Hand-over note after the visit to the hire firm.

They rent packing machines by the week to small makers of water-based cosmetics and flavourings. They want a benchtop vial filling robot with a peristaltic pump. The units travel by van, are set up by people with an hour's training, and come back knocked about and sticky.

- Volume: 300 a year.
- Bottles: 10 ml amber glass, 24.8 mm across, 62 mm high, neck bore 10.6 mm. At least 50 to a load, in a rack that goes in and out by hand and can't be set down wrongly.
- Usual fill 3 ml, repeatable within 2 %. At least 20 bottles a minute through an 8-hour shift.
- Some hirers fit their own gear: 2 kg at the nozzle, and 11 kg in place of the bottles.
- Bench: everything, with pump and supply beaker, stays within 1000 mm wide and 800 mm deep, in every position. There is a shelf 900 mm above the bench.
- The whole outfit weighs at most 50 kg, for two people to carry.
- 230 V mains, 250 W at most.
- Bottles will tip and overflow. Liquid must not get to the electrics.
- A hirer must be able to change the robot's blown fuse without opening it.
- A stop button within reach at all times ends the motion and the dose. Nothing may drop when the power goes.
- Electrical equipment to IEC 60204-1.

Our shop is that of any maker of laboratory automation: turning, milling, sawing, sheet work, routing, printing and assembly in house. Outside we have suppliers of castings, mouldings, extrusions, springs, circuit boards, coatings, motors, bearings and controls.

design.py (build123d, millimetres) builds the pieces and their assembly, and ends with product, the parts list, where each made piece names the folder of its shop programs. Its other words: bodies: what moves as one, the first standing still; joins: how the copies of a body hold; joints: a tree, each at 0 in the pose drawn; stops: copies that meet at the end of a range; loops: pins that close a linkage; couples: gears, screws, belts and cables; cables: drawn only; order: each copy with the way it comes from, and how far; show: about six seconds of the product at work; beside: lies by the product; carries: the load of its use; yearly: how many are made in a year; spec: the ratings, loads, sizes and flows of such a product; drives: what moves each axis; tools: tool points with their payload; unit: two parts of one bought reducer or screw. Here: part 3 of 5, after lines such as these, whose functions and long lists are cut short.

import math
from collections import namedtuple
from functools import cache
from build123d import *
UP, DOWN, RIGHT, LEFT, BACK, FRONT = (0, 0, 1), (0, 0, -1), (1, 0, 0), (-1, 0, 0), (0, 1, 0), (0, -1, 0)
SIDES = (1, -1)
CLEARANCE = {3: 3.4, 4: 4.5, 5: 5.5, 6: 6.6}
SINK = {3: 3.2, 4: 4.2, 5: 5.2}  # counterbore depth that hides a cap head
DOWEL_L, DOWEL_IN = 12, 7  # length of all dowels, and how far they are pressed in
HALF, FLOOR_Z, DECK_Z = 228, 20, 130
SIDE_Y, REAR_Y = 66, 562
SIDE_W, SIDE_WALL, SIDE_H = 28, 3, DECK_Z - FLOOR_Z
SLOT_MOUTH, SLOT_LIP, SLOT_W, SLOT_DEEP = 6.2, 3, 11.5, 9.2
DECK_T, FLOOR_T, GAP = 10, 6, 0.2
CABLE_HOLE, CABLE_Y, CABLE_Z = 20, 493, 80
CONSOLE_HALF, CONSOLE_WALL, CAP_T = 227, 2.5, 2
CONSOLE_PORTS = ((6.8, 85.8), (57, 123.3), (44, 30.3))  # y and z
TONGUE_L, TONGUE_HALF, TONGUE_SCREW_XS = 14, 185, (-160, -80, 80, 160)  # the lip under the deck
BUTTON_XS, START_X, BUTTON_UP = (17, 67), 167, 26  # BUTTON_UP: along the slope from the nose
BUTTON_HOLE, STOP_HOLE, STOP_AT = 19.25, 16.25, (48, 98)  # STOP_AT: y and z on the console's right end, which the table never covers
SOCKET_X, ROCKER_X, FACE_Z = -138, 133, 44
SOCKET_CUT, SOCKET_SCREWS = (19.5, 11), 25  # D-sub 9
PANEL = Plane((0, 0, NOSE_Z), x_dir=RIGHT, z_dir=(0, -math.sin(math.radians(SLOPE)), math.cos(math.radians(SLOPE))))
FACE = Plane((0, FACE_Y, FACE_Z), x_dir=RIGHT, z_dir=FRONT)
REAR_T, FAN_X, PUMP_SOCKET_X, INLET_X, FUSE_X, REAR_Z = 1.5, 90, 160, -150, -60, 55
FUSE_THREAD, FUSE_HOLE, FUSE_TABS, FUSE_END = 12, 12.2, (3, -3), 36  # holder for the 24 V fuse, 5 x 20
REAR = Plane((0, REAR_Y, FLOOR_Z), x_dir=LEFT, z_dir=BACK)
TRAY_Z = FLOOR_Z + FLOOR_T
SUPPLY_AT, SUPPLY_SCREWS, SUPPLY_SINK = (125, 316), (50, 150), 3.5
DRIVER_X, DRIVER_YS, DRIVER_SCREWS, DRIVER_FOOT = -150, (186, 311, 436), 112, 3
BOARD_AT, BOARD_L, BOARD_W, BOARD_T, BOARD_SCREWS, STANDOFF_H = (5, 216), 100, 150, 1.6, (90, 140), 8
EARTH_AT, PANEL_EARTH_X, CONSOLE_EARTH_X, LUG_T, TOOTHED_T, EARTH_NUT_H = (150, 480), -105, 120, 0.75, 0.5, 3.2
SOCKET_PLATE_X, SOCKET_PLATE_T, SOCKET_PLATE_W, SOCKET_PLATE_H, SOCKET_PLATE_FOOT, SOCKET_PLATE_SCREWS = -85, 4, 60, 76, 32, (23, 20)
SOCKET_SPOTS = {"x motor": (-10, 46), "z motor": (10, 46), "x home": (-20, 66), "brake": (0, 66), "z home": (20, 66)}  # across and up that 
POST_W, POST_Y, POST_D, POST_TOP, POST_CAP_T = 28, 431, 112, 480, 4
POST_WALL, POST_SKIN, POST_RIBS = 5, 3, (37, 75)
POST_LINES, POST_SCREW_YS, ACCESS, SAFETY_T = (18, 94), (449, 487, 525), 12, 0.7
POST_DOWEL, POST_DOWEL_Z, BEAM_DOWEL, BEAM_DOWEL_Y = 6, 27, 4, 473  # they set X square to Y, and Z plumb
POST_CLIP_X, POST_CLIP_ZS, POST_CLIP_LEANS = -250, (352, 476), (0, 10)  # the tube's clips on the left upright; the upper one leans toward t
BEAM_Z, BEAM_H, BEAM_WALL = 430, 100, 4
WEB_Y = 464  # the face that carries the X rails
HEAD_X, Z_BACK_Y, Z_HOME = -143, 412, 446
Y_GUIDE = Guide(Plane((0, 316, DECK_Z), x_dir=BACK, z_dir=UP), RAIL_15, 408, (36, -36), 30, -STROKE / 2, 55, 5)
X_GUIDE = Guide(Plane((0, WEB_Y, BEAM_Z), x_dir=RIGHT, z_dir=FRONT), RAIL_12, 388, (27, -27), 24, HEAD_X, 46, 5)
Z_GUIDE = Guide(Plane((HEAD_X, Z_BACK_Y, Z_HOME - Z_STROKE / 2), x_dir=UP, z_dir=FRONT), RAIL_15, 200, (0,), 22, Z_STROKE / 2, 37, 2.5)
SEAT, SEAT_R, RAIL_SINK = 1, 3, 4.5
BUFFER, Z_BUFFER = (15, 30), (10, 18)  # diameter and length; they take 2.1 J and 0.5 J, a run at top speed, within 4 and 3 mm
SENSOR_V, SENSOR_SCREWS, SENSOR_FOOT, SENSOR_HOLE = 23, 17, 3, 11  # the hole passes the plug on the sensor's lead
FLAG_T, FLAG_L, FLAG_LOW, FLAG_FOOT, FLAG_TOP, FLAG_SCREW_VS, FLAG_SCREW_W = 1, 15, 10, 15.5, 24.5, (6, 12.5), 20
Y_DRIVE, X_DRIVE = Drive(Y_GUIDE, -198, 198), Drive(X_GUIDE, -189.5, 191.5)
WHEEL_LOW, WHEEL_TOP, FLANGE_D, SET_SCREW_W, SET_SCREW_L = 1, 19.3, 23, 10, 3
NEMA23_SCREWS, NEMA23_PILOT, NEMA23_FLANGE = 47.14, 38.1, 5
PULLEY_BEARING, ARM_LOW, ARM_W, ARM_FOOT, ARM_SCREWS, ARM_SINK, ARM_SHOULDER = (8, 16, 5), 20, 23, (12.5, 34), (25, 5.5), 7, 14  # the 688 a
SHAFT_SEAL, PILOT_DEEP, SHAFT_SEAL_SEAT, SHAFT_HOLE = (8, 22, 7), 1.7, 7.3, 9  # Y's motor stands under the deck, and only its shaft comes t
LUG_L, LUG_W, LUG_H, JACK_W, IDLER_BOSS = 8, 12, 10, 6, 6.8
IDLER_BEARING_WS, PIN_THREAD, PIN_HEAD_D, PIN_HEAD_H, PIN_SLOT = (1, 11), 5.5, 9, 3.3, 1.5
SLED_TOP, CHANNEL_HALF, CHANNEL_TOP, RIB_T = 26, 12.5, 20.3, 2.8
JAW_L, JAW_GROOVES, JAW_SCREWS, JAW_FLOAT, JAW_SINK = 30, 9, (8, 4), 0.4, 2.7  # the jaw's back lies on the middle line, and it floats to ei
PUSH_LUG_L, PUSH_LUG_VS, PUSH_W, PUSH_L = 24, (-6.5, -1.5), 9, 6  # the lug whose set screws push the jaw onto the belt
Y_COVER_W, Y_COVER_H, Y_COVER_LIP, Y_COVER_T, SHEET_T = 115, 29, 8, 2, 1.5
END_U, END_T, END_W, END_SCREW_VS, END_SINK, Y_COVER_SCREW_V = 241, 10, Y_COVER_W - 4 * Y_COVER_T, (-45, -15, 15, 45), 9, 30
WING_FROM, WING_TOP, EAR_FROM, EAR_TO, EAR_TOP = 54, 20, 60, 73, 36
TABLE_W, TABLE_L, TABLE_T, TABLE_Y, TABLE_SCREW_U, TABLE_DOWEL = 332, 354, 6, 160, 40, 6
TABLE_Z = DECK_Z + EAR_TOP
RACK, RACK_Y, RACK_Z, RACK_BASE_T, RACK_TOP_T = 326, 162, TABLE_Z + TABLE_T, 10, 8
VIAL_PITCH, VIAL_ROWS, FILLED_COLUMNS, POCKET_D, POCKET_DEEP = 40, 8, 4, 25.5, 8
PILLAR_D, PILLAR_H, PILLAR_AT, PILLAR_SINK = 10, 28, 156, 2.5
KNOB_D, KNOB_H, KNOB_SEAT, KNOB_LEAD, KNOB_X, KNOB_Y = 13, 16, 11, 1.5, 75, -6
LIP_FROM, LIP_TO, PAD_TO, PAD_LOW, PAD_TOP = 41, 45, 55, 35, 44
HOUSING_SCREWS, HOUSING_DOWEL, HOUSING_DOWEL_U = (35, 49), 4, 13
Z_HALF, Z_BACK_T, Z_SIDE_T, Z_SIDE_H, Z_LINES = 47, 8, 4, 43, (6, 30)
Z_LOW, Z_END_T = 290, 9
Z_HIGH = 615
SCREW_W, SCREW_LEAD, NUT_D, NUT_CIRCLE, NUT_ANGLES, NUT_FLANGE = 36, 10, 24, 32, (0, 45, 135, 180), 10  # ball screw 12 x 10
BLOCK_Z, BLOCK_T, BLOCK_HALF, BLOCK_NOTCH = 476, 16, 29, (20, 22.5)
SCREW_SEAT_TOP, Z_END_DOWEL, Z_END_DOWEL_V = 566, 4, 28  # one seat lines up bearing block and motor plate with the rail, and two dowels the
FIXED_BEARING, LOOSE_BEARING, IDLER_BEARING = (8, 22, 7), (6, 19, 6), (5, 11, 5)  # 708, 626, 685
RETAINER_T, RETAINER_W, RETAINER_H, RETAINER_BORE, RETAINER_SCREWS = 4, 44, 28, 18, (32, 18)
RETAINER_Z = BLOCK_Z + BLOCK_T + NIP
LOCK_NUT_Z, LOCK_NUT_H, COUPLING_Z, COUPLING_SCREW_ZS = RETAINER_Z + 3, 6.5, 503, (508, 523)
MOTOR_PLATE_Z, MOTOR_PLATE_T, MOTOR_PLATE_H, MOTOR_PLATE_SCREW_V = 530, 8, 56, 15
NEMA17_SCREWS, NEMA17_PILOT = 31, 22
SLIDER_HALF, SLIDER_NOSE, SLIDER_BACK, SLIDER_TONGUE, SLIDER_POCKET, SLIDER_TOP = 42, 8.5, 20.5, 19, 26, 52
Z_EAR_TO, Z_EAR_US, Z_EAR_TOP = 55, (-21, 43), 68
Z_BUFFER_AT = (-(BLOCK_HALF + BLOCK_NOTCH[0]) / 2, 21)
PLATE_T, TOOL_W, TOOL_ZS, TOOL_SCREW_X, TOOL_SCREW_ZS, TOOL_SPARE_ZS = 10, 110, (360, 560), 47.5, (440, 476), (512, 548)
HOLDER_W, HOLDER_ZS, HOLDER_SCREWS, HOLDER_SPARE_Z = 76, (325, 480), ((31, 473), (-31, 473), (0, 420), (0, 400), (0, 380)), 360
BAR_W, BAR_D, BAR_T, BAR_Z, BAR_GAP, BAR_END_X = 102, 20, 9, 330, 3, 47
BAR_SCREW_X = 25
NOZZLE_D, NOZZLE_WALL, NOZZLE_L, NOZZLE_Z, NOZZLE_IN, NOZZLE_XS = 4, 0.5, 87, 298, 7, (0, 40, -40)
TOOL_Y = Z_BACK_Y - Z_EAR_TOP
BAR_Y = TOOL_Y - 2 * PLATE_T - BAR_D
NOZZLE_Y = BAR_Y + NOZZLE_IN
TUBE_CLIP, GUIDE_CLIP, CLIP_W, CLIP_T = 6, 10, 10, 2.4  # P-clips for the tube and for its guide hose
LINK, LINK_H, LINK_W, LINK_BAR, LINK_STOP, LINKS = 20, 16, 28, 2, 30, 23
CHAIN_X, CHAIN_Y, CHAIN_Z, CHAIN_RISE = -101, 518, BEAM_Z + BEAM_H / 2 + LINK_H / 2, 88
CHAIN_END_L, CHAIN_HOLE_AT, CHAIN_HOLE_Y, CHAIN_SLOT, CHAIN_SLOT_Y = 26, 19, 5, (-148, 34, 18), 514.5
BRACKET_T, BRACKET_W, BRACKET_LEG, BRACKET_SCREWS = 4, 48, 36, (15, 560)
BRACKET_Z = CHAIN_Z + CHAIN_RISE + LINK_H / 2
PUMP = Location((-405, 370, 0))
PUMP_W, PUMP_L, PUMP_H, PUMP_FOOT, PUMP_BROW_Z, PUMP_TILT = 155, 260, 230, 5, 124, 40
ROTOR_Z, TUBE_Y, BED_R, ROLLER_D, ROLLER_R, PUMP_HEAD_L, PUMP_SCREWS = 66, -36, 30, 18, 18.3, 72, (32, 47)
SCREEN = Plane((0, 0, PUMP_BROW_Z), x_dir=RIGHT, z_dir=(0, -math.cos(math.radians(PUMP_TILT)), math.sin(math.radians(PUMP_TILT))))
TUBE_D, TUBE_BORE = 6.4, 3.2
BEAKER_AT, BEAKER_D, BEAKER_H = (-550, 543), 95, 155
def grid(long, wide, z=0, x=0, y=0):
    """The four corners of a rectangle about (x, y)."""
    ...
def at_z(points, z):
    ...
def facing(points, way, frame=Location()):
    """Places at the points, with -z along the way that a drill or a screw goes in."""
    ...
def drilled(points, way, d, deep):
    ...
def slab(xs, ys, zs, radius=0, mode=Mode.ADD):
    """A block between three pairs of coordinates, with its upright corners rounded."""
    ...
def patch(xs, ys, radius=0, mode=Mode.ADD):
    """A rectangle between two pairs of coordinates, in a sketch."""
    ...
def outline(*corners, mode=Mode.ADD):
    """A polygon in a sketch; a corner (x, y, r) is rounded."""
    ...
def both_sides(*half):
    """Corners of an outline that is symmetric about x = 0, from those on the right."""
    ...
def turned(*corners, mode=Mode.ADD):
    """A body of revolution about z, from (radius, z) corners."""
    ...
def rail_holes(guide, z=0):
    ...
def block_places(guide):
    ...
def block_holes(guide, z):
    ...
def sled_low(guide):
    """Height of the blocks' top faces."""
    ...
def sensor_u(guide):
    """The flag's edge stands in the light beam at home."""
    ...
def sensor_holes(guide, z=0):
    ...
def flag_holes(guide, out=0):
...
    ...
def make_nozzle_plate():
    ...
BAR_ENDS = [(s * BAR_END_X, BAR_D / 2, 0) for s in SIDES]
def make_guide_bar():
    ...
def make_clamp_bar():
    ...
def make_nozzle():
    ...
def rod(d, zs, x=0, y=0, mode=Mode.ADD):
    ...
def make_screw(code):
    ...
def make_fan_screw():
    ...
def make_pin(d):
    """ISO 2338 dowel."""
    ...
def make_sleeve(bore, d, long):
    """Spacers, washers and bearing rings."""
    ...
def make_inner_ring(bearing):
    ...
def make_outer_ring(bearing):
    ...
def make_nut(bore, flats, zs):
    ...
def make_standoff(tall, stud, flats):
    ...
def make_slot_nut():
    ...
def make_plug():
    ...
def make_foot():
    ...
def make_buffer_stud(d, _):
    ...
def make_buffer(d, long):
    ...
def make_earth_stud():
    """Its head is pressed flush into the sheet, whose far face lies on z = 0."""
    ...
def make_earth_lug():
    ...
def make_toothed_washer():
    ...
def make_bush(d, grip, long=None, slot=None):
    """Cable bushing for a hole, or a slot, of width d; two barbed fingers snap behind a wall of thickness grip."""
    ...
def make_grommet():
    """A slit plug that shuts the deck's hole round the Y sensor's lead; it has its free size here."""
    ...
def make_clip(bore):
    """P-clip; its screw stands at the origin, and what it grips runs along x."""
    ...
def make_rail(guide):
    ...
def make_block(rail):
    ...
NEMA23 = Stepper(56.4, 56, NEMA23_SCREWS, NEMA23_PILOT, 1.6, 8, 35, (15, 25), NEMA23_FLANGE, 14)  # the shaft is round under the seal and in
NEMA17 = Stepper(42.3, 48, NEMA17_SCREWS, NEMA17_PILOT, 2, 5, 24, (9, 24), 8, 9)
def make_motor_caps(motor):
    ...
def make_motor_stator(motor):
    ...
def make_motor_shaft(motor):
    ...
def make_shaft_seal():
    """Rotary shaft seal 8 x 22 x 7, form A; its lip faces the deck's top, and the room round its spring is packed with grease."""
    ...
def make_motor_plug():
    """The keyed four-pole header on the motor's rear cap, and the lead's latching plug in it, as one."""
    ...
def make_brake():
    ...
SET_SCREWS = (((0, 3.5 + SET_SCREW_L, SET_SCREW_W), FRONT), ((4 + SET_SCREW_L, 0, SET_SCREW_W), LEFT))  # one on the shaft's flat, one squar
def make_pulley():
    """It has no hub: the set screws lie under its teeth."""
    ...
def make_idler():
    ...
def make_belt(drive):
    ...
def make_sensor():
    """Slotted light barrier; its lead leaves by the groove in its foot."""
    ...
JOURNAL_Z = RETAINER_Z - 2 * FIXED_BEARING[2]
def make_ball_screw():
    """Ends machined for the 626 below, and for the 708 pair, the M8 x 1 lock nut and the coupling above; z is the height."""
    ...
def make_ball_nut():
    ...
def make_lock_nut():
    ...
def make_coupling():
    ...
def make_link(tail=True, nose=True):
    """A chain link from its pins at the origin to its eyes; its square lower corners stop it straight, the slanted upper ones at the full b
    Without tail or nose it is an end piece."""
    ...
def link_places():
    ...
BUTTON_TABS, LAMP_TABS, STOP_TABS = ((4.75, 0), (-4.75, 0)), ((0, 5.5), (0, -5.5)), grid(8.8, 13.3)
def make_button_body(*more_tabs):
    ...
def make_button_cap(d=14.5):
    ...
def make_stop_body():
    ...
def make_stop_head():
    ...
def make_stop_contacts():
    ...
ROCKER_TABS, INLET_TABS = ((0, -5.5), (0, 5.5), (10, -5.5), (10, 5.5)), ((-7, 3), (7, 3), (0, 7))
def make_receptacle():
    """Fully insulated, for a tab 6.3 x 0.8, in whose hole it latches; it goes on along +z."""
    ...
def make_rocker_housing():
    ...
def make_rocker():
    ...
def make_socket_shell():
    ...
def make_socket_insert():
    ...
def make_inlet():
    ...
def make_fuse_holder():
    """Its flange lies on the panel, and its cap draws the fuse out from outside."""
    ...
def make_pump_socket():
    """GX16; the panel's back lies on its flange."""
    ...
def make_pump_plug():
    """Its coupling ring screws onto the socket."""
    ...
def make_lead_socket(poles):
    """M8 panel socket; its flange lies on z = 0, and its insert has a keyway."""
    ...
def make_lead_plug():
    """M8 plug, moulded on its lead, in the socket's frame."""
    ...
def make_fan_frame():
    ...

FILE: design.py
def make_fan_rotor():
    with BuildPart() as rotor:
        turned((0, 3), (15.5, 3), (15.5, 24.5, 1.2), (0, 24.5))
        with PolarLocations(20.5, 7), Locations(Location((0, 0, 14), (40, 0, 0))):
            Box(12, 1, 20)
    return rotor.part


def supply_terminal(k):
    """Terminals 0 to 8: three of +24 V, three of 0 V, earth, N, L."""
    return 99, 9.5 * k - 49.75, 19.5


def make_supply():
    with BuildPart() as supply:
        slab((-107.5, 90.5), (-57.5, 57.5), (0, 30))
        slab((90.5, 107.5), (-57.5, 57.5), (0, 1.5))
        slab((90.5, 105.5), (-55.25, 31.75), (0, 17))
        for k in range(10):
            y = supply_terminal(k - 0.5)[1]
            slab((90.5, 105.5), (y - 0.75, y + 0.75), (17, 25))
        for k in range(9):
            rod(6.6, (17, 19.5), *supply_terminal(k)[:2])
        with BuildSketch(Plane.XY.offset(30)):
            with Locations((-8.5, 0)), GridLocations(10, 50, 18, 2):
                Rectangle(4, 40)  # vents
        extrude(amount=-1, mode=Mode.SUBTRACT)
        drilled(grid(*reversed(SUPPLY_SCREWS)), UP, 4, 4)
    return supply.part


def make_driver():
    with BuildPart() as driver:
        slab((-38, 37.5), (-59, 59), (0, DRIVER_FOOT), 2)
        slab((-38, 37.5), (-51, 51), (DRIVER_FOOT, 34))
        with BuildSketch(Plane.YZ.offset(-38)):
            with Locations((0, 8)), GridLocations(6, 1, 16, 1):
                Rectangle(3.5, 8)  # cooling fins
        extrude(amount=75.5, mode=Mode.SUBTRACT)
        drilled([(0, s * DRIVER_SCREWS / 2, 0) for s in SIDES], UP, CLEARANCE[4], DRIVER_FOOT)
    return driver.part


def make_driver_plug():
    """Six poles; each driver has one for supply and motor and one for the signals."""
    with BuildPart() as plug:
        slab((0, 10), (-16, 16), (17, 31), 1)
        drilled([(5, 5.08 * (k - 2.5), 31) for k in range(6)], DOWN, 3.5, 2)
    return plug.part


# ---------------------------------------------------------------- the pump, bought complete

PUMP_ROWS = ((0, 55, 61, 58, 214, 12), (50, 57, 62, 59, 219, 13), (100, 59, 63, 60, 224, 15), (150, 60, 63, 60, 228, 18), (195, 61, 64, 61, PUMP_H, 21),
             (228, 62, 65, 61, 227, 24), (250, 60, 63, 57, 218, 25), (PUMP_L, 51, 54, 47, 202, 22))  # y, half widths at foot, waist and shoulder, height, shoulder's radius
CHEEK_ZS = (PUMP_FOOT, 70, 145, 220)
CHEEK_ROWS = ((0, 56, 60, 65, 62), (50, 62, 69, 71, 65), (100, 66, 75, 73, 65), (150, 68, 77, 74, 65), (200, 69, PUMP_W / 2, 74, 64), (250, 64, 71, 67, 56))  # y, half widths


def behind_screen(inset):
    """Cuts the case back to the slope of its screen."""
    with BuildSketch(SCREEN.offset(-inset)) as slope:
        Rectangle(2 * PUMP_W, 2 * PUMP_L)
    extrude(slope.sketch, amount=PUMP_H, mode=Mode.SUBTRACT)


def pump_body(inset):
    """The case's middle, lofted from front to rear."""
    with BuildPart() as body:
        for y, foot, waist, shoulder, top, r in PUMP_ROWS:
            with BuildSketch(Plane.XZ.offset(-y - inset * (1 - 2 * y / PUMP_L))):
                outline(*both_sides((foot - inset, PUMP_FOOT + inset, 2), (waist - inset, 115, 900), (shoulder - inset, top - 5 - inset, r - inset), (shoulder / 4, top - inset, 1.5 * shoulder)))
        loft()
        behind_screen(inset)
    return body.part


def pump_cheek():
    """The raised side: it follows the screen, then falls in an S to a band along the rear."""
    with BuildPart() as step:
        for x, top, front, fall, waist in ((54, 226, 114, 158, 118), (80, 196, 80, 120, 54)):
            with BuildSketch(Plane.YZ.offset(x)):
                outline((-5, 0), (PUMP_L, 0), (PUMP_L, waist + 14), (fall, waist, 34), (front, top, 14), (-5, top))
        loft()
    with BuildPart() as cheek:
        for y, *halves in CHEEK_ROWS:
            with BuildSketch(Plane.XZ.offset(-y)):
                with BuildLine():
                    Spline(*zip(halves, CHEEK_ZS))
                    Polyline((halves[-1], CHEEK_ZS[-1]), (45, CHEEK_ZS[-1]), (45, CHEEK_ZS[0]), (halves[0], CHEEK_ZS[0]))
                make_face()
        loft()
        add(step.part, mode=Mode.INTERSECT)
        behind_screen(0)
    return cheek.part


def pump_scoop(grow):
    with BuildPart() as scoop:
        with BuildSketch(Plane.YZ):
            outline((88 - grow, 240), (120 - grow, 194 - grow, 30), (192 + grow, 194 - grow, 22), (216 + grow, 240))
        extrude(amount=44 + grow, both=True)
        fillet(scoop.edges().filter_by(Plane.YZ).filter_by(lambda e: e.center().Z < 239), 8)
    return scoop.part


PUMP_FEET, PUMP_SEAM_ZS = grid(90, 190, y=125), (13, 14)


def make_pump_case():
    body, cheek, room, scoop, under = pump_body(0), pump_cheek(), pump_body(3), pump_scoop(0), pump_scoop(3)
    with BuildPart() as case:
        add(body)
        add([cheek, cheek.mirror(Plane.YZ)])
        add(scoop, mode=Mode.SUBTRACT)
        with BuildSketch(Plane.XZ.offset(-134)):  # the carrying handle
            outline(*both_sides((48, 208), (48, 221), (18, 225.5, 150)))
        handle = extrude(amount=-18, mode=Mode.PRIVATE)
        add(handle.fillet(4, handle.edges().filter_by(Plane.XZ).filter_by(lambda e: abs(e.center().X) < 47)))
        add(room - under, mode=Mode.SUBTRACT)
        with BuildSketch(Plane.XY.offset(PUMP_SEAM_ZS[0])):  # the seam between hood and floor pan, along both sides
            with BuildLine():
                edge = Spline(*((foot - 0.2, y) for y, foot, *_ in CHEEK_ROWS))
                Polyline(edge @ 1, (PUMP_W, (edge @ 1).Y), (PUMP_W, 0), edge @ 0)
            make_face()
            mirror(about=Plane.YZ)
        extrude(amount=PUMP_SEAM_ZS[1] - PUMP_SEAM_ZS[0], dir=UP, mode=Mode.SUBTRACT)
        slab((-52, 52), (0, 4), (14, 114), 0, Mode.SUBTRACT)
        drilled([(-25, PUMP_L, 40)], FRONT, 6, 10)  # the start lead comes in here
    return case.part


def make_pump_face():
    """The plate that carries head and motor."""
    with BuildPart() as face:
        with BuildSketch(Plane.XZ):
            outline(*both_sides((54, PUMP_FOOT + 1, 6), (59, PUMP_BROW_Z - 1, 1)))
        extrude(amount=1)
        slab((-51.8, 51.8), (0, 4), (14.2, 113.8))
        drilled([(0, -1, ROTOR_Z)], BACK, NEMA23_PILOT + 0.1, 5)
    return face.part


PUMP_KEYS, PUMP_SCREEN = [(x, 23) for x in (-40.5, -13.5, 13.5, 40.5)], (97, 55, 70)


def make_pump_bezel():
    with BuildPart() as bezel:
        with BuildSketch(SCREEN):
            outline(*both_sides((60, 0, 2), (69, 36, 60), (65, 114, 14), (25, 121, 150)))
        extrude(amount=3)
        chamfer(bezel.faces().sort_by(Axis(SCREEN.origin, SCREEN.z_dir))[-1].edges(), 1.2)
        with BuildSketch(SCREEN.offset(2)):
            with Locations((0, PUMP_SCREEN[2])):
                Rectangle(*PUMP_SCREEN[:2])
            with Locations(*PUMP_KEYS):
                Circle(7)
        extrude(amount=1, mode=Mode.SUBTRACT)
    return bezel.part


def make_pump_screen():
    with BuildPart() as screen:
        with BuildSketch(SCREEN.offset(2)):
            with Locations((0, PUMP_SCREEN[2])):
                Rectangle(*PUMP_SCREEN[:2])
        extrude(amount=0.6)
    return screen.part


def make_pump_key():
    with BuildPart() as key:
        turned((0, 0), (6.5, 0), (6.5, 1.2), (0, 1.6))
    return key.part


PUMP_MOTOR = NEMA23._replace(long=76, reach=21, flat=(6, 21))


def make_pump_board():
    """Controller and stepper driver."""
    with BuildPart() as board:
        slab((-50, 50), (95, 225), (96, 97.6))
        slab((-35, 5), (105, 145), (97.6, 112))
        for x in (20, 35):
            rod(12, (97.6, 117), x, 120)
        for x, y, _ in grid(88, 118, y=160):
            rod(6, (PUMP_FOOT + 3, 96), x, y)
    return board.part


def make_pump_supply():
    with BuildPart() as supply:
        slab((-38, 38), (100, 228), (PUMP_FOOT + 3, 40), 1)
    return supply.part


HEAD = Plane((0, -1, ROTOR_Z), x_dir=RIGHT, z_dir=FRONT)  # the head's own frame: z along the rotor


def make_pump_head():
    """Back plate, trough with the two notches for the tube, and front bearing plate."""
    mouth = -TUBE_Y - 1
    with BuildPart() as head:
        with BuildSketch():
            outline(*both_sides((42, -34, 12), (50, -8, 20), (50, 26, 8), (20, 44, 30)))
        extrude(amount=10)
        with BuildSketch():
            outline(*both_sides((43, -34, 12), (47, -6, 3)))
        extrude(amount=PUMP_HEAD_L - 12)
        with BuildSketch(Plane.XY.offset(PUMP_HEAD_L - 12)):
            outline(*both_sides((43, -34, 14), (45, -2, 14), (8, 21, 14)))
        extrude(amount=11)
        chamfer(head.faces().sort_by(Axis.Z)[-1].edges(), 1.5)
        rod(2 * BED_R, (10, PUMP_HEAD_L - 12), mode=Mode.SUBTRACT)
        slab((-50, 50), (-14 - TUBE_D / 2, 0), (mouth - TUBE_D / 2, mouth + TUBE_D / 2), 0, Mode.SUBTRACT)
        rod(10.1, (0, PUMP_HEAD_L), mode=Mode.SUBTRACT)
        drilled([(s * PUMP_SCREWS[0], PUMP_SCREWS[1] - ROTOR_Z, PUMP_HEAD_L - 1) for s in SIDES], DOWN, 4.2, PUMP_HEAD_L - 1)
    return head.part

def make_pump_bed():
    """The curved bed, which the lever draws down on the tube."""
    with BuildPart() as bed:
        for w, tall, half in ((10, 55, 50), (31, 55, 50), (33, 47, 49), (PUMP_HEAD_L - 18, 45, 48), (PUMP_HEAD_L - 12, 38, 46)):
            with BuildSketch(Plane.XY.offset(w)):
                with BuildLine():
                    ThreePointArc((half, tall - 22), (0, tall), (-half, tall - 22))
                    Polyline((-half, tall - 22), (2 - half, -5), (half - 2, -5), (half, tall - 22))
                make_face()
        loft(ruled=True)
        slab((-29, 29), (25, 28), (PUMP_HEAD_L - 13, PUMP_HEAD_L - 10), 1.4)  # the finger rib across its front
        rod(2 * BED_R, (10, PUMP_HEAD_L - 15), mode=Mode.SUBTRACT)
        rod(12, (10, PUMP_HEAD_L), mode=Mode.SUBTRACT)
        slab((-50, 50), (-6, 0), (-TUBE_Y - 1 - TUBE_D / 2, -TUBE_Y - 1 + TUBE_D / 2), 0, Mode.SUBTRACT)
        slab((-6, 6), (-6, 0), (10, PUMP_HEAD_L), 0, Mode.SUBTRACT)
    return bed.part


def make_pump_lever():
    with BuildPart() as lever:
        with BuildSketch(Plane.XY.offset(20)):
            outline((49.6, 17), (66, 18, 2), (66, 24, 2), (49.8, 24))
        extrude(amount=10)
    return lever.part


def make_pump_screw():
    with BuildPart() as screw:
        turned((0, 1 - PUMP_HEAD_L), (2, 1 - PUMP_HEAD_L), (2, 0), (5.5, 0), (5.5, 3, 1), (0, 3))
        slab((-6, 6), (-0.6, 0.6), (1.8, 3), 0, Mode.SUBTRACT)
    return screw.part


def make_pump_rotor():
    """Shaft, two cheeks and three rollers, but for the shaft's end."""
    with BuildPart() as rotor:
        rod(10, (1, PUMP_HEAD_L - 1))
        for zs in ((17, 21), (51, 55)):
            rod(2 * BED_R - 4, zs)
        with Locations((0, 0, 36)), PolarLocations(ROLLER_R, 3, 30):
            Cylinder(ROLLER_D / 2, 29)
            Cylinder(3, 30)
        with BuildSketch():
            Circle(NEMA23.shaft / 2)
            patch((-4, 4), (3.5, 4), mode=Mode.SUBTRACT)
        extrude(amount=16.2, mode=Mode.SUBTRACT)
    return rotor.part


TUBE_OUT = (-288, 338, 24), (1, 0.1, -0.2)


def across(edge, at):
    return Plane(edge @ at, z_dir=edge % at)


def make_tube():
    """From the beaker's floor over its rim, along the bench and through the head; from there on it moves with the nozzle."""
    x, y, r, low = PUMP.position.X, PUMP.position.Y + TUBE_Y, BED_R - TUBE_D / 2, ROTOR_Z - 14
    bx, by = BEAKER_AT
    with BuildPart() as tube:
        with BuildLine(mode=Mode.PRIVATE) as path:
            Spline((bx + 14, by, 12), (bx - 2, by, 100), (bx - 22, by - 6, BEAKER_H + 6), (bx - 38, by - 22, BEAKER_H + 16), (bx - 44, by - 46, 130), (bx - 34, by - 115, 50),
                   (bx - 14, y + 34, 5), (bx + 14, y + 4, 14), (x - 56, y, low), tangents=((-0.2, 0, 1), RIGHT))
            Line((x - 56, y, low), (x - r - 14, y, low))
            TangentArc((x - r - 14, y, low), (x - r, y, ROTOR_Z), tangent=RIGHT)
            TangentArc((x - r, y, ROTOR_Z), (x + r, y, ROTOR_Z), tangent=UP)
            TangentArc((x + r, y, ROTOR_Z), (x + r + 14, y, low), tangent=DOWN)
            Line((x + r + 14, y, low), (x + 50, y, low))
            Spline((x + 50, y, low), TUBE_OUT[0], tangents=(RIGHT, TUBE_OUT[1]))
        walls = [face for edge in path.edges() for d in (TUBE_D, TUBE_BORE) for face in Shell.sweep(Wire.make_circle(d / 2, across(edge, 0)), edge).faces()]
        mouths = [Face(Wire.make_circle(TUBE_D / 2, end), [Wire.make_circle(TUBE_BORE / 2, end)]) for end in (across(path.edges()[0], 0), across(path.edges()[-1], 1))]
        add(Solid(Shell(walls + mouths)))
    return tube.part


def make_beaker():
    r = BEAKER_D / 2
    with BuildPart() as beaker:
        turned((0, 0), (r - 2, 0, 8), (r - 2, BEAKER_H - 6), (r, BEAKER_H), (r - 2, BEAKER_H), (r - 4, BEAKER_H - 6), (r - 4, 2, 6), (0, 2))
    return beaker.part


def make_vial():
    """Amber dropper bottle, 10 ml, DIN 18 neck."""
    with BuildPart() as vial:
        turned((0, 0), (12.4, 0, 2), (12.4, 40, 6), (7.2, 45.5), (7.2, 47), (9.5, 48), (9.5, 50), (8, 51), (9, 54), (8, 56), (9, 58), (8, 62), (5.3, 62), (5.3, 44), (10.9, 38.5), (10.9, 2.5), (0, 2.5))
    return vial.part


# ---------------------------------------------------------------- places

Y_BED, X_BED, Z_BED = (guide.plane.location for guide in (Y_GUIDE, X_GUIDE, Z_GUIDE))
GUIDES, DRIVES = {"y": Y_GUIDE, "x": X_GUIDE, "z": Z_GUIDE}, {"y": Y_DRIVE, "x": X_DRIVE}
TRAY, TABLE, RACK_AT = Pos(0, 0, FLOOR_Z), Pos(0, TABLE_Y, TABLE_Z), Pos(0, RACK_Y, RACK_Z)
SUPPLY = Location((*SUPPLY_AT, TRAY_Z), (0, 0, -90))
STOP = Plane((CONSOLE_HALF + CAP_T, *STOP_AT), x_dir=FRONT, z_dir=RIGHT).location
HATCH = X_BED * Pos(X_DRIVE.motor, 0, BEAM_REAR - SHEET_T)
BEAM_COVER = X_BED * Pos(0, 0, BEAM_FRONT)
BRACKET = Pos(HEAD_X, Z_BACK_Y + Z_BACK_T, BRACKET_Z)
GUIDE_BAR, CLAMP_BAR = Pos(HEAD_X, BAR_Y, BAR_Z), Pos(HEAD_X, BAR_Y, BAR_Z - BAR_GAP - BAR_T)
HANDLES = [RACK_AT * Rot(0, 0, turn) * Pos(RACK / 2, 0, 0) for turn in (0, 180)]
PUMP_HEAD = PUMP * HEAD.location


def sled(guide):
    return guide.plane.location * Pos(guide.pose, 0, 0)


def wheel(drive, u):
    return drive.guide.plane.location * Pos(u, 0, 0)


def motor_at(drive):
    """The flat of the shaft faces +y of the axis; the leads leave toward the idler."""
    return wheel(drive, drive.motor) * Pos(0, 0, -DECK_T)


def level(z):
    """Across the Z unit at that height: x to the left, y forward from its back wall."""
    return Plane((HEAD_X, Z_BACK_Y, z), x_dir=LEFT, z_dir=UP).location


def on_screw(z):
    return level(z) * Pos(0, SCREW_W, 0)


def upright_plate(y, z):
    """A plate that stands before the head, its back at y."""
    return Plane((HEAD_X, y, z), x_dir=RIGHT, z_dir=FRONT).location


def on_panel(x):
    return PANEL.location * Pos(x, BUTTON_UP, 0)


def on_rear(x, z=REAR_T):
    return REAR.location * Pos(x, REAR_Z, z)


def each_side(x, points, inward=True):
    """Places on both sides of the machine, x from its middle, for points (y, z)."""
    return [at for s in SIDES for at in facing([(s * x, y, z) for y, z in points], (-s if inward else s, 0, 0))]


Z_ENDS = [level(Z_LOW - Z_END_T), level(Z_HIGH + Z_END_T) * Rot(0, 180, 0)]
Z_MOTOR = on_screw(MOTOR_PLATE_Z + MOTOR_PLATE_T) * Rot(0, 180, 0)
BALL_NUT = on_screw(Z_HOME - SLIDER_NOSE) * Rot(0, 180, 0)
TUBE_HOLDER = upright_plate(TOOL_Y, TOOL_ZS[1])
POST_CLIPS = [Plane((POST_CLIP_X, POST_Y, z), x_dir=UP, z_dir=FRONT).location * Rot(0, 0, -lean) for z, lean in zip(POST_CLIP_ZS, POST_CLIP_LEANS)]
TUBE_CLIPS, GUIDE_CLIPS = ([TUBE_HOLDER * seat for seat in seats] for seats in (TURN_SEATS, GUIDE_SEATS))
END_BLOCKS = [Y_BED * Rot(0, 0, turn) * Pos(-END_U, 0, 0) for turn in (0, 180)]
IDLER_BEARINGS = [wheel(d, d.idler) * Pos(0, 0, w) for d in DRIVES.values() for w in IDLER_BEARING_WS]
PULLEY_BEARINGS = [wheel(d, d.motor) * Pos(0, 0, ARM_LOW) for d in DRIVES.values()]
FIXED_BEARINGS = [on_screw(JOURNAL_Z + k * FIXED_BEARING[2]) for k in (0, 1)]
BUFFERS = [*(facing([Y_BUFFER_AT], LEFT, at)[0] for at in END_BLOCKS), *reversed(each_side(HALF, [X_BUFFER_AT], inward=False))]
Z_BUFFERS = [*facing([(*Z_BUFFER_AT, 0)], UP, level(BLOCK_Z)), *facing([(*Z_BUFFER_AT, 0)], DOWN, level(Z_LOW))]
SLOT_NUTS = [Plane((s * (HALF - SLOT_LIP), y, z), x_dir=FRONT, z_dir=(s, 0, 0)).location for s in SIDES for y, z in UPRIGHT_FEET]
PLUGS = each_side(HALF + POST_W, UPRIGHT_HEADS) + facing([(-HALF - POST_W, WEB_Y - JACK_W, BEAM_Z)], RIGHT)
VIALS = [RACK_AT * Pos(x, y, RACK_BASE_T - POCKET_DEEP) for x, y, _ in POCKETS[:FILLED_COLUMNS * VIAL_ROWS]]
DRIVER_PLUGS = [Pos(DRIVER_X + 37.5, y + s * 22, TRAY_Z) for y in DRIVER_YS for s in (-1, 1)]
PANEL_EARTH = on_rear(PANEL_EARTH_X, 0) * Rot(180, 0, -90)
CONSOLE_EARTH = Plane((CONSOLE_EARTH_X, SIDE_Y + TONGUE_L / 2, DECK_Z - DECK_T - CONSOLE_WALL), x_dir=BACK, z_dir=DOWN).location
MAIN_EARTH = Pos(*EARTH_AT, TRAY_Z)
STUD_SEATS = [PANEL_EARTH * Location((0, 0, k * (TOOTHED_T + LUG_T + EARTH_NUT_H)), (0, 0, 180 * k)) for k in (0, 1)]  # the inlet's lug has a nut of its own, under the tray's
EARTH_LUGS = [*(MAIN_EARTH * Location((0, 0, TOOTHED_T + LUG_T * k), (0, 0, turn)) for k, turn in enumerate((90, -90, 180))),
              *(at * Pos(0, 0, TOOTHED_T) for at in (CONSOLE_EARTH, *STUD_SEATS))]
DECK_SCREWS = facing([(s * (HALF + x), SIDE_Y + y, FLOOR_Z + z) for s in SIDES for x, y, z in SIDE_SCREWS], UP)
TOOTHED_WASHERS = [MAIN_EARTH, MAIN_EARTH * Pos(0, 0, TOOTHED_T + 3 * LUG_T), CONSOLE_EARTH, *STUD_SEATS, *DECK_SCREWS]
ROCKER_ENDS = [FACE.location * Pos(ROCKER_X + x, y, -17.5) for x, y in ROCKER_TABS]
INLET_ENDS = [on_rear(INLET_X) * Pos(x, y, -24.5) for x, y in INLET_TABS]
BUSHES = {"Side": Plane((SIDE_W - HALF, CABLE_Y, CABLE_Z), x_dir=BACK, z_dir=RIGHT).location, "Upright": Plane((-HALF, CABLE_Y, BEAM_Z), x_dir=BACK, z_dir=RIGHT).location,
          "Beam": Pos(CHAIN_SLOT[0], CHAIN_SLOT_Y, BEAM_Z + BEAM_H / 2)}
SOCKET_PLATE = Pos(SOCKET_PLATE_X, CABLE_Y, TRAY_Z)
BASE_SOCKETS = dict(zip(SOCKET_SPOTS, facing([(0, y, z) for y, z in SOCKET_SPOTS.values()], RIGHT, SOCKET_PLATE)))
Z_SOCKETS = dict(zip(Z_SOCKET_HOLES, facing(Z_SOCKET_HOLES.values(), UP, Z_BED)))
MOTOR_SOCKETS, SIGNAL_SOCKETS = ([at for sockets in (BASE_SOCKETS, Z_SOCKETS) for key, at in sockets.items() if ("motor" in key) == motor] for motor in (True, False))

# Each kind of screw: its standard and size, and its places in each unit.
# Set screws, idler pins, buffer studs and all screws of the three axes go in with medium threadlocker, but none near acrylic. It also seals the threads that go through the deck.
# Tightened less than their size allows: push screws 0.2 N m, nozzle screws 0.05 N m (finger tight), M4 on acrylic 0.3 N m, M3 in acrylic 0.15 N m.
SCREWS = {
    "Rail screw": ("ISO4762 M3x10", {k: facing(rail_holes(g, g.rail.height - RAIL_SINK - SEAT), DOWN, g.plane) for k, g in GUIDES.items()}),
    "Sled screw": ("ISO4762 M3x8", {k: facing(block_holes(d.guide, sled_low(d.guide) + d.guide.grip), DOWN, sled(d.guide)) for k, d in DRIVES.items()}),
    "Slider screw": ("ISO4762 M3x6", {"z": facing(block_holes(Z_GUIDE, sled_low(Z_GUIDE) + Z_GUIDE.grip), DOWN, sled(Z_GUIDE))}),
    "Sensor screw": ("ISO4762 M3x8", {k: facing(sensor_holes(g, SENSOR_FOOT), DOWN, g.plane) for k, g in GUIDES.items()}),
    "Flag screw": ("ISO4762 M3x6", {k: facing(flag_holes(g, FLAG_T), RIGHT, sled(g)) for k, g in GUIDES.items()}),
    "Motor screw": ("ISO4762 M5x12", {k: facing(grid(NEMA23_SCREWS, NEMA23_SCREWS, -NEMA23_FLANGE), UP, motor_at(d)) for k, d in DRIVES.items()}),
    "Pulley screw": (f"ISO4026 M4x{SET_SCREW_L}", {k: [facing([p], way, wheel(d, d.motor))[0] for p, way in SET_SCREWS] for k, d in DRIVES.items()}),
    "Pulley bracket screw": ("ISO4762 M4x25", {k: facing(arm_holes(d.motor, SLED_TOP - ARM_SINK), DOWN, d.guide.plane) for k, d in DRIVES.items()}),
    "Tensioner screw": ("ISO4762 M3x10", {k: facing(tensioner_holes(d.idler, 0), DOWN, d.guide.plane) for k, d in DRIVES.items()}),
    "Jack screw": ("ISO4762 M4x16", {"y": facing([(-END_U - END_T / 2 + SINK[4], 0, JACK_W)], RIGHT, Y_BED), "x": facing([(-HALF - POST_WALL, 0, JACK_W)], RIGHT, X_BED)}),
    "Jaw screw": ("ISO7380 M4x10", {k: facing(jaw_holes(SLED_TOP - JAW_SINK), DOWN, sled(d.guide)) for k, d in DRIVES.items()}),
    "Push screw": (f"ISO4026 M4x{PUSH_L}", {k: facing(push_holes(-PUSH_L), BACK, sled(d.guide)) for k, d in DRIVES.items()}),
    "End block screw": ("ISO4762 M4x25", {"y": facing(at_z(END_HOLES, Y_COVER_H - Y_COVER_T - END_SINK), DOWN, Y_BED)}),
    "Y cover screw": ("ISO7380 M3x6", {"y": facing(Y_COVER_HOLES, DOWN, Y_BED)}),
    "Table screw": ("ISO10642 M5x16", {"y": facing(at_z(TABLE_SCREWS, EAR_TOP + TABLE_T), DOWN, sled(Y_GUIDE))}),
    "Knob screw": ("ISO4762 M4x16", {"y": facing(at_z(KNOBS, RACK_Z + KNOB_SEAT), DOWN)}),
    "Rack stop screw": ("ISO10642 M4x16", {"y": facing(at_z([STOP_PIN], TABLE_Z), UP)}),
    "Rack foot screw": ("ISO7380 M4x16", {"y": facing(at_z(PILLARS, PILLAR_SINK), UP, RACK_AT)}),
    "Rack top screw": ("ISO7380 M4x16", {"y": facing(at_z(PILLARS, RACK_BASE_T + PILLAR_H + RACK_TOP_T), DOWN, RACK_AT)}),
    "Handle screw": ("ISO7380 M3x10", {"y": [at for handle in HANDLES for at in facing(HANDLE_HOLES, LEFT, handle * Pos(SHEET_T, 0, 0))]}),
    "Deck screw": ("ISO4762 M4x12", {"base": [at * Pos(0, 0, TOOTHED_T) for at in DECK_SCREWS]}),
    "Console screw": ("ISO4762 M4x8", {"base": facing([(x, SIDE_Y + TONGUE_L / 2, DECK_Z - DECK_T - CONSOLE_WALL) for x in TONGUE_SCREW_XS], UP)}),
    "Console cap screw": ("ISO7380 M4x10", {"base": each_side(CONSOLE_HALF + CAP_T, CONSOLE_PORTS)}),
    "Bottom screw": ("ISO7380 M4x12", {"base": facing(FLOOR_SCREWS, UP, TRAY)}),
    "Foot screw": ("ISO4762 M6x12", {"base": facing(at_z(FEET, -5.6), UP, TRAY)}),
    "Supply screw": ("ISO7380 M4x6", {"base": facing(at_z(SUPPLY_HOLES, SUPPLY_SINK), UP, TRAY)}),
    "Driver screw": ("ISO7380 M4x8", {"base": facing(at_z(DRIVER_HOLES, TRAY_Z + DRIVER_FOOT), DOWN)}),
    "Board screw": ("ISO4762 M3x6", {"base": facing(at_z(STANDOFFS, TRAY_Z + STANDOFF_H + BOARD_T), DOWN)}),
    "Socket plate screw": ("ISO7380 M4x10", {"base": facing(at_z(SOCKET_PLATE_HOLES, SOCKET_PLATE_T), DOWN, SOCKET_PLATE)}),
    "Earth screw": ("ISO4762 M4x10", {"base": [MAIN_EARTH * Pos(0, 0, 3 * LUG_T + 2 * TOOTHED_T)]}),
    "Console earth screw": ("ISO4762 M4x10", {"base": [CONSOLE_EARTH * Pos(0, 0, TOOTHED_T + LUG_T)]}),
    "Rear panel screw": ("ISO7380 M4x10", {"base": facing(REAR_SCREWS, DOWN, REAR)}),
    "Seal screw": ("ISO7380 M3x8", {"base": facing(SEAL_SCREWS, DOWN, REAR)}),
    "Upright screw": ("ISO4762 M6x14", {"bridge": each_side(HALF + POST_WALL + SAFETY_T, UPRIGHT_FEET)}),
    "Beam screw": ("ISO4762 M6x16", {"bridge": each_side(HALF + POST_WALL, UPRIGHT_HEADS)}),
    "Upright cap screw": ("ISO10642 M4x12", {"bridge": facing([(s * (HALF + POST_W / 2), POST_Y + y, POST_TOP + POST_CAP_T) for s in SIDES for y in POST_RIBS], DOWN)}),
    "Beam cover screw": ("ISO7380 M3x8", {"bridge": facing(BEAM_COVER_HOLES, DOWN, BEAM_COVER)}),
    "Hatch screw": ("ISO7380 M3x6", {"bridge": facing(HATCH_HOLES, UP, HATCH)}),
    "Chain screw": ("ISO7380 M3x6", {"bridge": facing([(CHAIN_X - CHAIN_HOLE_AT, CHAIN_Y + s * CHAIN_HOLE_Y, CHAIN_Z - LINK_H / 2 + LINK_BAR) for s in SIDES], DOWN)}),
    "Chain end screw": ("ISO7380 M3x6", {"x": facing(at_z(CHAIN_END_HOLES, -LINK_BAR), UP, BRACKET)}),
    "Housing screw": ("ISO4762 M5x10", {"x": facing(on_carriage(HOUSING_HOLES, -SINK[5]), DOWN, Z_BED)}),
    "Bearing block screw": ("ISO4762 M4x16", {"x": facing(at_z(BLOCK_SCREWS, SINK[4] - Z_BACK_T), UP, Z_BED)}),
    "Motor plate screw": ("ISO4762 M4x16", {"x": facing(at_z(MOTOR_PLATE_SCREWS, SINK[4] - Z_BACK_T), UP, Z_BED)}),
    "Retainer screw": ("ISO10642 M3x10", {"x": facing(RETAINER_HOLES, DOWN, on_screw(RETAINER_Z + RETAINER_T))}),
    "Z motor screw": ("ISO4762 M3x12", {"x": facing(grid(NEMA17_SCREWS, NEMA17_SCREWS), UP, on_screw(MOTOR_PLATE_Z))}),
    "Z end screw": ("ISO7380 M4x16", {"x": [at for end in Z_ENDS for at in facing(Z_END_HOLES, UP, end)]}),
    "Z cover screw": ("ISO7380 M3x8", {"x": facing(Z_COVER_HOLES, DOWN, Z_BED)}),
    "Bracket screw": ("ISO4762 M4x10", {"x": facing(at_z(BRACKET_HOLES, -Z_BACK_T - BRACKET_T), UP, Z_BED)}),
    "Clip screw": ("ISO7380 M4x10", {k: [at * Pos(0, 0, CLIP_T) for at in clips] for k, clips in (("bridge", POST_CLIPS), ("z", TUBE_CLIPS + GUIDE_CLIPS))}),
    "Tube holder screw": ("ISO7380 M4x16", {"z": facing(MAST_HOLES, FRONT, TUBE_HOLDER)}),
    "Coupling screw": ("ISO4026 M4x6", {"screw": [facing([(0, flat + 6, 0)], FRONT, on_screw(z))[0] for z, flat in zip(COUPLING_SCREW_ZS, (2.5, 2))]}),
    "Ball nut screw": ("ISO4762 M4x20", {"z": facing(at_z(NUT_HOLES, NUT_FLANGE), DOWN, BALL_NUT)}),
    "Tool plate screw": ("ISO4762 M5x16", {"z": facing(at_z(TOOL_SCREWS, Z_EAR_TOP + PLATE_T - SINK[5]), DOWN, sled(Z_GUIDE))}),
    "Nozzle plate screw": ("ISO4762 M4x12", {"z": facing([(x, z, PLATE_T - SINK[4]) for x, z in HOLDER_SCREWS], DOWN, upright_plate(TOOL_Y - PLATE_T, 0))}),
    "Guide bar screw": ("ISO4762 M4x20", {"z": facing([(s * BAR_SCREW_X, BAR_D + PLATE_T, BAR_T / 2) for s in SIDES], FRONT, GUIDE_BAR)}),
    "Clamp bar screw": ("ISO4762 M4x20", {"z": facing(at_z(BAR_ENDS, BAR_T), DOWN, GUIDE_BAR)}),
    "Nozzle screw": ("ISO4762 M3x6", {"z": facing([(x, NOZZLE_IN - NOZZLE_D / 2 - 6, BAR_T / 2) for x in NOZZLE_XS], BACK, CLAMP_BAR)}),
}


def screw_places(kind):
    return [at for places in SCREWS[kind][1].values() for at in places]


def screw(kind):
    return make_screw(SCREWS[kind][0])


if __name__ == "__main__":
    assembly = Compound(children=[
        Pos(HALF, SIDE_Y, FLOOR_Z) * make_right_side(),  # Right side-1
        Pos(-HALF, SIDE_Y, FLOOR_Z) * make_left_side(),  # Left side-1
        Y_BED * make_deck(),  # Deck-1
        Y_BED * make_deck_seal(),  # Deck seal-1
        Y_BED * Pos(sensor_u(Y_GUIDE), SENSOR_V, -DECK_T) * make_grommet(),  # Sensor grommet-1
        Pos(0, 0, 0) * make_console(),  # Console-1
        Plane.YZ.offset(-CONSOLE_HALF - CAP_T).location * make_console_cap(),  # Console cap-1
        Plane.YZ.offset(CONSOLE_HALF).location * make_stop_cap(),  # Stop cap-1
        TRAY * make_bottom_plate(),  # Bottom plate-1
        REAR.location * make_rear_panel(),  # Rear panel-1
        *[TRAY * Pos(p) * make_foot() for p in FEET],  # Foot
        *[on_panel(x) * make_button_body() for x in BUTTON_XS],  # Button body
        *[on_panel(x) * make_button_cap() for x in BUTTON_XS],  # Button
        *[on_panel(x) * make_nut(19, 22, (-CONSOLE_WALL - 3, -CONSOLE_WALL)) for x in BUTTON_XS],  # Button nut
        on_panel(START_X) * make_button_body(*LAMP_TABS),  # Start button body-1
        on_panel(START_X) * make_button_cap(10.5),  # Start button-1
        on_panel(START_X) * Pos(0, 0, -0.5) * make_sleeve(10.5, 14.7, 2.7),  # Start button lamp-1
        on_panel(START_X) * make_nut(19, 22, (-CONSOLE_WALL - 3, -CONSOLE_WALL)),  # Start button nut-1
        STOP * make_stop_body(),  # Stop button body-1
        STOP * make_stop_head(),  # Stop button head-1
        STOP * Pos(0, 0, -CAP_T - 4) * make_sleeve(16, 20, 4),  # Stop button nut-1
        STOP * make_stop_contacts(),  # Stop button contacts-1
        FACE.location * Pos(ROCKER_X, 0) * make_rocker_housing(),  # Mains switch housing-1
        FACE.location * Pos(ROCKER_X, 0) * make_rocker(),  # Mains switch rocker-1
        FACE.location * Pos(SOCKET_X, 0) * make_socket_shell(),  # Pendant socket shell-1
        FACE.location * Pos(SOCKET_X, 0) * make_socket_insert(),  # Pendant socket insert-1
        *[FACE.location * Pos(SOCKET_X + s * SOCKET_SCREWS / 2, 0, 1) * make_standoff(5, 5, 4.75) for s in SIDES],  # Socket jack screw
        on_rear(INLET_X) * make_inlet(),  # Mains inlet-1
        *[at * make_receptacle() for at in ROCKER_ENDS + INLET_ENDS],  # Tab receptacle
        on_rear(FUSE_X) * make_fuse_holder(),  # Fuse holder-1
        on_rear(FUSE_X, 0) * make_nut(FUSE_THREAD, 14, (-3, 0)),  # Fuse holder nut-1
        on_rear(PUMP_SOCKET_X, 0) * make_pump_socket(),  # Pump socket-1
        on_rear(PUMP_SOCKET_X) * make_nut(16, 18, (0, 2)),  # Pump socket nut-1
        on_rear(PUMP_SOCKET_X, 0) * make_pump_plug(),  # Pump plug-1
        on_rear(FAN_X, 0) * Rot(180, 0, 0) * make_fan_frame(),  # Fan frame-1
        on_rear(FAN_X, 0) * Rot(180, 0, 0) * make_fan_rotor(),  # Fan rotor-1
        *[at * make_fan_screw() for at in facing(FAN_HOLES, DOWN, REAR)],  # Fan screw
        SUPPLY * make_supply(),  # Power supply-1
        *[Pos(DRIVER_X, y, TRAY_Z) * make_driver() for y in DRIVER_YS],  # Stepper driver
        *[at * make_driver_plug() for at in DRIVER_PLUGS],  # Driver plug
        *[Pos(x, y, TRAY_Z) * make_standoff(STANDOFF_H, 6, 5.5) for x, y, _ in STANDOFFS],  # Standoff
        Pos(*BOARD_AT, TRAY_Z + STANDOFF_H) * make_board(),  # Controller board-1
        PANEL_EARTH * Pos(0, 0, -REAR_T) * make_earth_stud(),  # Earth stud-1
        *[at * make_earth_lug() for at in EARTH_LUGS],  # Earth terminal
        *[at * make_toothed_washer() for at in TOOTHED_WASHERS],  # Toothed washer
        *[at * Pos(0, 0, TOOTHED_T + LUG_T) * make_nut(4, 7, (0, EARTH_NUT_H)) for at in STUD_SEATS],  # Earth nut
        BUSHES["Side"] * make_bush(CABLE_HOLE, SIDE_WALL, SIDE_W + POST_WALL),  # Side bushing-1

        BUSHES["Upright"] * make_bush(CABLE_HOLE, POST_WALL),  # Upright bushing-1
        BUSHES["Beam"] * make_bush(CHAIN_SLOT[2], BEAM_WALL, slot=CHAIN_SLOT[1]),  # Beam bushing-1
        SOCKET_PLATE * make_socket_plate(),  # Socket plate-1
        *[at * make_lead_socket(4) for at in MOTOR_SOCKETS],  # Motor socket
        *[at * make_lead_socket(3) for at in SIGNAL_SOCKETS],  # Signal socket
        *[at * make_lead_plug() for at in MOTOR_SOCKETS],  # Motor lead plug
        *[at * make_lead_plug() for at in SIGNAL_SOCKETS],  # Signal lead plug

        Pos(HALF, POST_Y, FLOOR_Z) * make_right_upright(),  # Right upright-1
        Pos(-HALF, POST_Y, FLOOR_Z) * make_left_upright(),  # Left upright-1
        *[Pos(s * (HALF + POST_W / 2), POST_Y, POST_TOP) * make_upright_cap() for s in SIDES],  # Upright cap
        *[at * make_pin(POST_DOWEL) for at in each_side(HALF - DOWEL_IN, POST_DOWELS)],  # Upright dowel
        *[at * make_pin(BEAM_DOWEL) for at in each_side(HALF - DOWEL_IN, BEAM_DOWELS)],  # Beam dowel
        *[at * make_slot_nut() for at in SLOT_NUTS],  # Slot nut
        *[at * make_sleeve(6.4, 10, SAFETY_T) for at in each_side(HALF + POST_WALL, UPRIGHT_FEET)],  # Safety washer
        *[at * make_plug() for at in PLUGS],  # Hole plug
        X_BED * make_beam(),  # Beam-1
        BEAM_COVER * make_beam_cover(),  # Beam cover-1
        HATCH * make_motor_hatch(),  # Motor hatch-1

        *[Y_BED * Pos(0, lane, -SEAT) * make_rail(Y_GUIDE) for lane in Y_GUIDE.lanes],  # Y rail
        *[X_BED * Pos(0, lane, -SEAT) * make_rail(X_GUIDE) for lane in X_GUIDE.lanes],  # X rail
        Z_BED * Pos(0, 0, -SEAT) * make_rail(Z_GUIDE),  # Z rail-1
        *[sled(Y_GUIDE) * Pos(p) * make_block(Y_GUIDE.rail) for p in block_places(Y_GUIDE)],  # Y rail block
        *[sled(X_GUIDE) * Pos(p) * make_block(X_GUIDE.rail) for p in block_places(X_GUIDE)],  # X rail block
        *[sled(Z_GUIDE) * Pos(p) * make_block(Z_GUIDE.rail) for p in block_places(Z_GUIDE)],  # Z rail block
        *[at * make_buffer(*BUFFER) for at in BUFFERS],  # Buffer
        *[at * make_buffer_stud(*BUFFER) for at in BUFFERS],  # Buffer stud
        *[at * make_buffer(*Z_BUFFER) for at in Z_BUFFERS],  # Z buffer
        *[at * make_buffer_stud(*Z_BUFFER) for at in Z_BUFFERS],  # Z buffer stud
        *[g.plane.location * Pos(sensor_u(g), SENSOR_V, 0) * make_sensor() for g in GUIDES.values()],  # Home sensor
        *[sled(g) * Pos(-g.half, SENSOR_V, 0) * make_home_flag() for g in GUIDES.values()],  # Home flag
        *[motor_at(d) * make_motor_caps(NEMA23) for d in DRIVES.values()],  # Motor caps
        *[motor_at(d) * make_motor_stator(NEMA23) for d in DRIVES.values()],  # Motor stator
        *[motor_at(d) * make_motor_shaft(NEMA23) for d in DRIVES.values()],  # Motor shaft
        *[motor_at(d) * make_motor_plug() for d in DRIVES.values()],  # Motor plug
        motor_at(Y_DRIVE) * Pos(0, 0, PILOT_DEEP + SHAFT_SEAL_SEAT - SHAFT_SEAL[2]) * make_shaft_seal(),  # Shaft seal-1
        *[wheel(d, d.motor) * make_pulley() for d in DRIVES.values()],  # Pulley
        *[wheel(d, d.motor) * make_pulley_bracket() for d in DRIVES.values()],  # Pulley bracket
        *[at * make_inner_ring(PULLEY_BEARING) for at in PULLEY_BEARINGS],  # Pulley bearing inner ring
        *[at * make_outer_ring(PULLEY_BEARING) for at in PULLEY_BEARINGS],  # Pulley bearing outer ring
        *[wheel(d, d.idler) * make_idler() for d in DRIVES.values()],  # Idler
        *[at * make_inner_ring(IDLER_BEARING) for at in IDLER_BEARINGS],  # Idler bearing inner ring
        *[at * make_outer_ring(IDLER_BEARING) for at in IDLER_BEARINGS],  # Idler bearing outer ring
        *[at * Pos(0, 0, IDLER_BEARING[2]) * make_sleeve(5.1, IDLER_BOSS, 5) for at in IDLER_BEARINGS[::2]],  # Idler spacer
        *[wheel(d, d.idler) * Pos(0, 0, WHEEL_LOW + PIN_SHANK) * make_idler_pin() for d in DRIVES.values()],  # Idler pin
        *[wheel(d, d.idler) * make_tensioner() for d in DRIVES.values()],  # Tensioner
        *[sled(d.guide) * make_belt_jaw() for d in DRIVES.values()],  # Belt jaw
        Y_BED * make_belt(Y_DRIVE),  # Y belt-1
        X_BED * make_belt(X_DRIVE),  # X belt-1
        sled(Y_GUIDE) * make_saddle(),  # Saddle-1
        sled(X_GUIDE) * make_carriage(),  # Carriage-1
        *[at * make_end_block() for at in END_BLOCKS],  # End block
        Y_BED * make_y_cover(),  # Y cover-1

        TABLE * make_table(),  # Table-1
        *[sled(Y_GUIDE) * Pos(u, v, EAR_TOP - DOWEL_IN) * make_pin(TABLE_DOWEL) for u, v, _ in TABLE_DOWELS],  # Table dowel
        *[Pos(p) * make_knob() for p in KNOBS],  # Knob
        Pos(STOP_PIN) * make_rack_stop(),  # Rack stop-1
        RACK_AT * make_rack_base(),  # Rack base-1
        RACK_AT * Pos(0, 0, RACK_BASE_T + PILLAR_H) * make_rack_top(),  # Rack top-1
        *[RACK_AT * Pos(x, y, RACK_BASE_T) * make_rack_pillar() for x, y, _ in PILLARS],  # Rack pillar
        *[at * make_rack_handle() for at in HANDLES],  # Rack handle
        *[at * make_vial() for at in VIALS],  # Vial

        Z_BED * make_z_housing(),  # Z housing-1
        *[sled(X_GUIDE) * Pos(u, v, PAD_TOP - DOWEL_IN) * make_pin(HOUSING_DOWEL) for u, v, _ in HOUSING_DOWELS],  # Housing dowel
        *[at * make_z_end_plate() for at in Z_ENDS],  # Z end plate
        *[level(Z_LOW + DOWEL_IN - DOWEL_L) * Pos(p) * make_pin(Z_END_DOWEL) for p in Z_END_DOWELS],  # Z end dowel
        Z_BED * make_z_cover(),  # Z cover-1
        sled(Z_GUIDE) * make_z_slider(),  # Z slider-1
        on_screw(0) * make_ball_screw(),  # Ball screw-1
        BALL_NUT * make_ball_nut(),  # Ball nut-1
        level(BLOCK_Z) * make_bearing_block(),  # Bearing block-1
        *[at * make_inner_ring(FIXED_BEARING) for at in FIXED_BEARINGS],  # Fixed bearing inner ring
        *[at * make_outer_ring(FIXED_BEARING) for at in FIXED_BEARINGS],  # Fixed bearing outer ring
        on_screw(Z_LOW - LOOSE_BEARING[2]) * make_inner_ring(LOOSE_BEARING),  # Loose bearing inner ring-1
        on_screw(Z_LOW - LOOSE_BEARING[2]) * make_outer_ring(LOOSE_BEARING),  # Loose bearing outer ring-1
        on_screw(RETAINER_Z) * make_retainer(),  # Retainer-1
        on_screw(RETAINER_Z) * make_sleeve(8.1, 12, LOCK_NUT_Z - RETAINER_Z),  # Screw spacer-1
        on_screw(LOCK_NUT_Z) * make_lock_nut(),  # Lock nut-1
        on_screw(COUPLING_Z) * make_coupling(),  # Coupling-1
        level(MOTOR_PLATE_Z) * make_motor_plate(),  # Motor plate-1
        Z_MOTOR * make_motor_caps(NEMA17),  # Z motor caps-1
        Z_MOTOR * make_motor_stator(NEMA17),  # Z motor stator-1
        Z_MOTOR * make_motor_shaft(NEMA17),  # Z motor shaft-1
        Z_MOTOR * make_brake(),  # Z motor brake-1
        upright_plate(TOOL_Y, TOOL_ZS[0]) * make_tool_plate(),  # Tool plate-1
        TUBE_HOLDER * make_tube_holder(),  # Tube holder-1
        *[at * make_clip(TUBE_CLIP) for at in TUBE_CLIPS],  # Tube clip
        *[at * make_clip(GUIDE_CLIP) for at in POST_CLIPS + GUIDE_CLIPS],  # Hose clip
        upright_plate(TOOL_Y - PLATE_T, HOLDER_ZS[0]) * make_nozzle_plate(),  # Nozzle plate-1
        GUIDE_BAR * make_guide_bar(),  # Guide bar-1
        CLAMP_BAR * make_clamp_bar(),  # Clamp bar-1
        *[CLAMP_BAR * Pos(x, y, BAR_T) * make_sleeve(4.2, 7, BAR_GAP) for x, y, _ in BAR_ENDS],  # Bar spacer
        Pos(HEAD_X, NOZZLE_Y, NOZZLE_Z) * make_nozzle(),  # Nozzle-1

        BRACKET * make_chain_bracket(),  # Chain bracket-1
        Pos(CHAIN_X - LINK, CHAIN_Y, CHAIN_Z) * make_link(tail=False),  # Chain fixed end-1
        *[at * make_link() for at in link_places()[:-1]],  # Chain link
        link_places()[-1] * make_link(nose=False),  # Chain moving end-1

        PUMP * make_pump_case(),  # Pump case-1
        PUMP * make_pump_face(),  # Pump face plate-1
        PUMP * make_pump_bezel(),  # Pump bezel-1
        PUMP * make_pump_screen(),  # Pump screen-1
        *[PUMP * SCREEN.location * Pos(x, y, 2) * make_pump_key() for x, y in PUMP_KEYS],  # Pump key
        *[PUMP * Pos(p) * make_sleeve(5, 20, PUMP_FOOT) for p in PUMP_FEET],  # Pump foot
        PUMP * make_pump_board(),  # Pump board-1
        PUMP * make_pump_supply(),  # Pump supply-1
        PUMP_HEAD * Pos(0, 0, -5) * make_motor_caps(PUMP_MOTOR),  # Pump motor caps-1
        PUMP_HEAD * Pos(0, 0, -5) * make_motor_stator(PUMP_MOTOR),  # Pump motor stator-1
        PUMP_HEAD * Pos(0, 0, -5) * make_motor_shaft(PUMP_MOTOR),  # Pump motor shaft-1
        PUMP_HEAD * make_pump_head(),  # Pump head-1
        PUMP_HEAD * make_pump_bed(),  # Pump bed-1
        PUMP_HEAD * make_pump_lever(),  # Pump lever-1
        PUMP_HEAD * make_pump_rotor(),  # Pump rotor-1
        *[PUMP_HEAD * Pos(s * PUMP_SCREWS[0], PUMP_SCREWS[1] - ROTOR_Z, PUMP_HEAD_L - 1) * make_pump_screw() for s in SIDES],  # Pump head screw
        Pos(0, 0, 0) * make_tube(),  # Silicone tube-1
        Pos(*BEAKER_AT, 0) * make_beaker(),  # Beaker-1

        *[at * screw("Rail screw") for at in screw_places("Rail screw")],  # Rail screw
        *[at * screw("Sled screw") for at in screw_places("Sled screw")],  # Sled screw
        *[at * screw("Slider screw") for at in screw_places("Slider screw")],  # Slider screw
        *[at * screw("Sensor screw") for at in screw_places("Sensor screw")],  # Sensor screw
        *[at * screw("Flag screw") for at in screw_places("Flag screw")],  # Flag screw
        *[at * screw("Motor screw") for at in screw_places("Motor screw")],  # Motor screw
        *[at * screw("Pulley screw") for at in screw_places("Pulley screw")],  # Pulley screw
        *[at * screw("Pulley bracket screw") for at in screw_places("Pulley bracket screw")],  # Pulley bracket screw
        *[at * screw("Tensioner screw") for at in screw_places("Tensioner screw")],  # Tensioner screw
        *[at * screw("Jack screw") for at in screw_places("Jack screw")],  # Jack screw
        *[at * screw("Jaw screw") for at in screw_places("Jaw screw")],  # Jaw screw
        *[at * screw("Push screw") for at in screw_places("Push screw")],  # Push screw
        *[at * screw("End block screw") for at in screw_places("End block screw")],  # End block screw
        *[at * screw("Y cover screw") for at in screw_places("Y cover screw")],  # Y cover screw
        *[at * screw("Table screw") for at in screw_places("Table screw")],  # Table screw
        *[at * screw("Knob screw") for at in screw_places("Knob screw")],  # Knob screw
        *[at * screw("Rack stop screw") for at in screw_places("Rack stop screw")],  # Rack stop screw
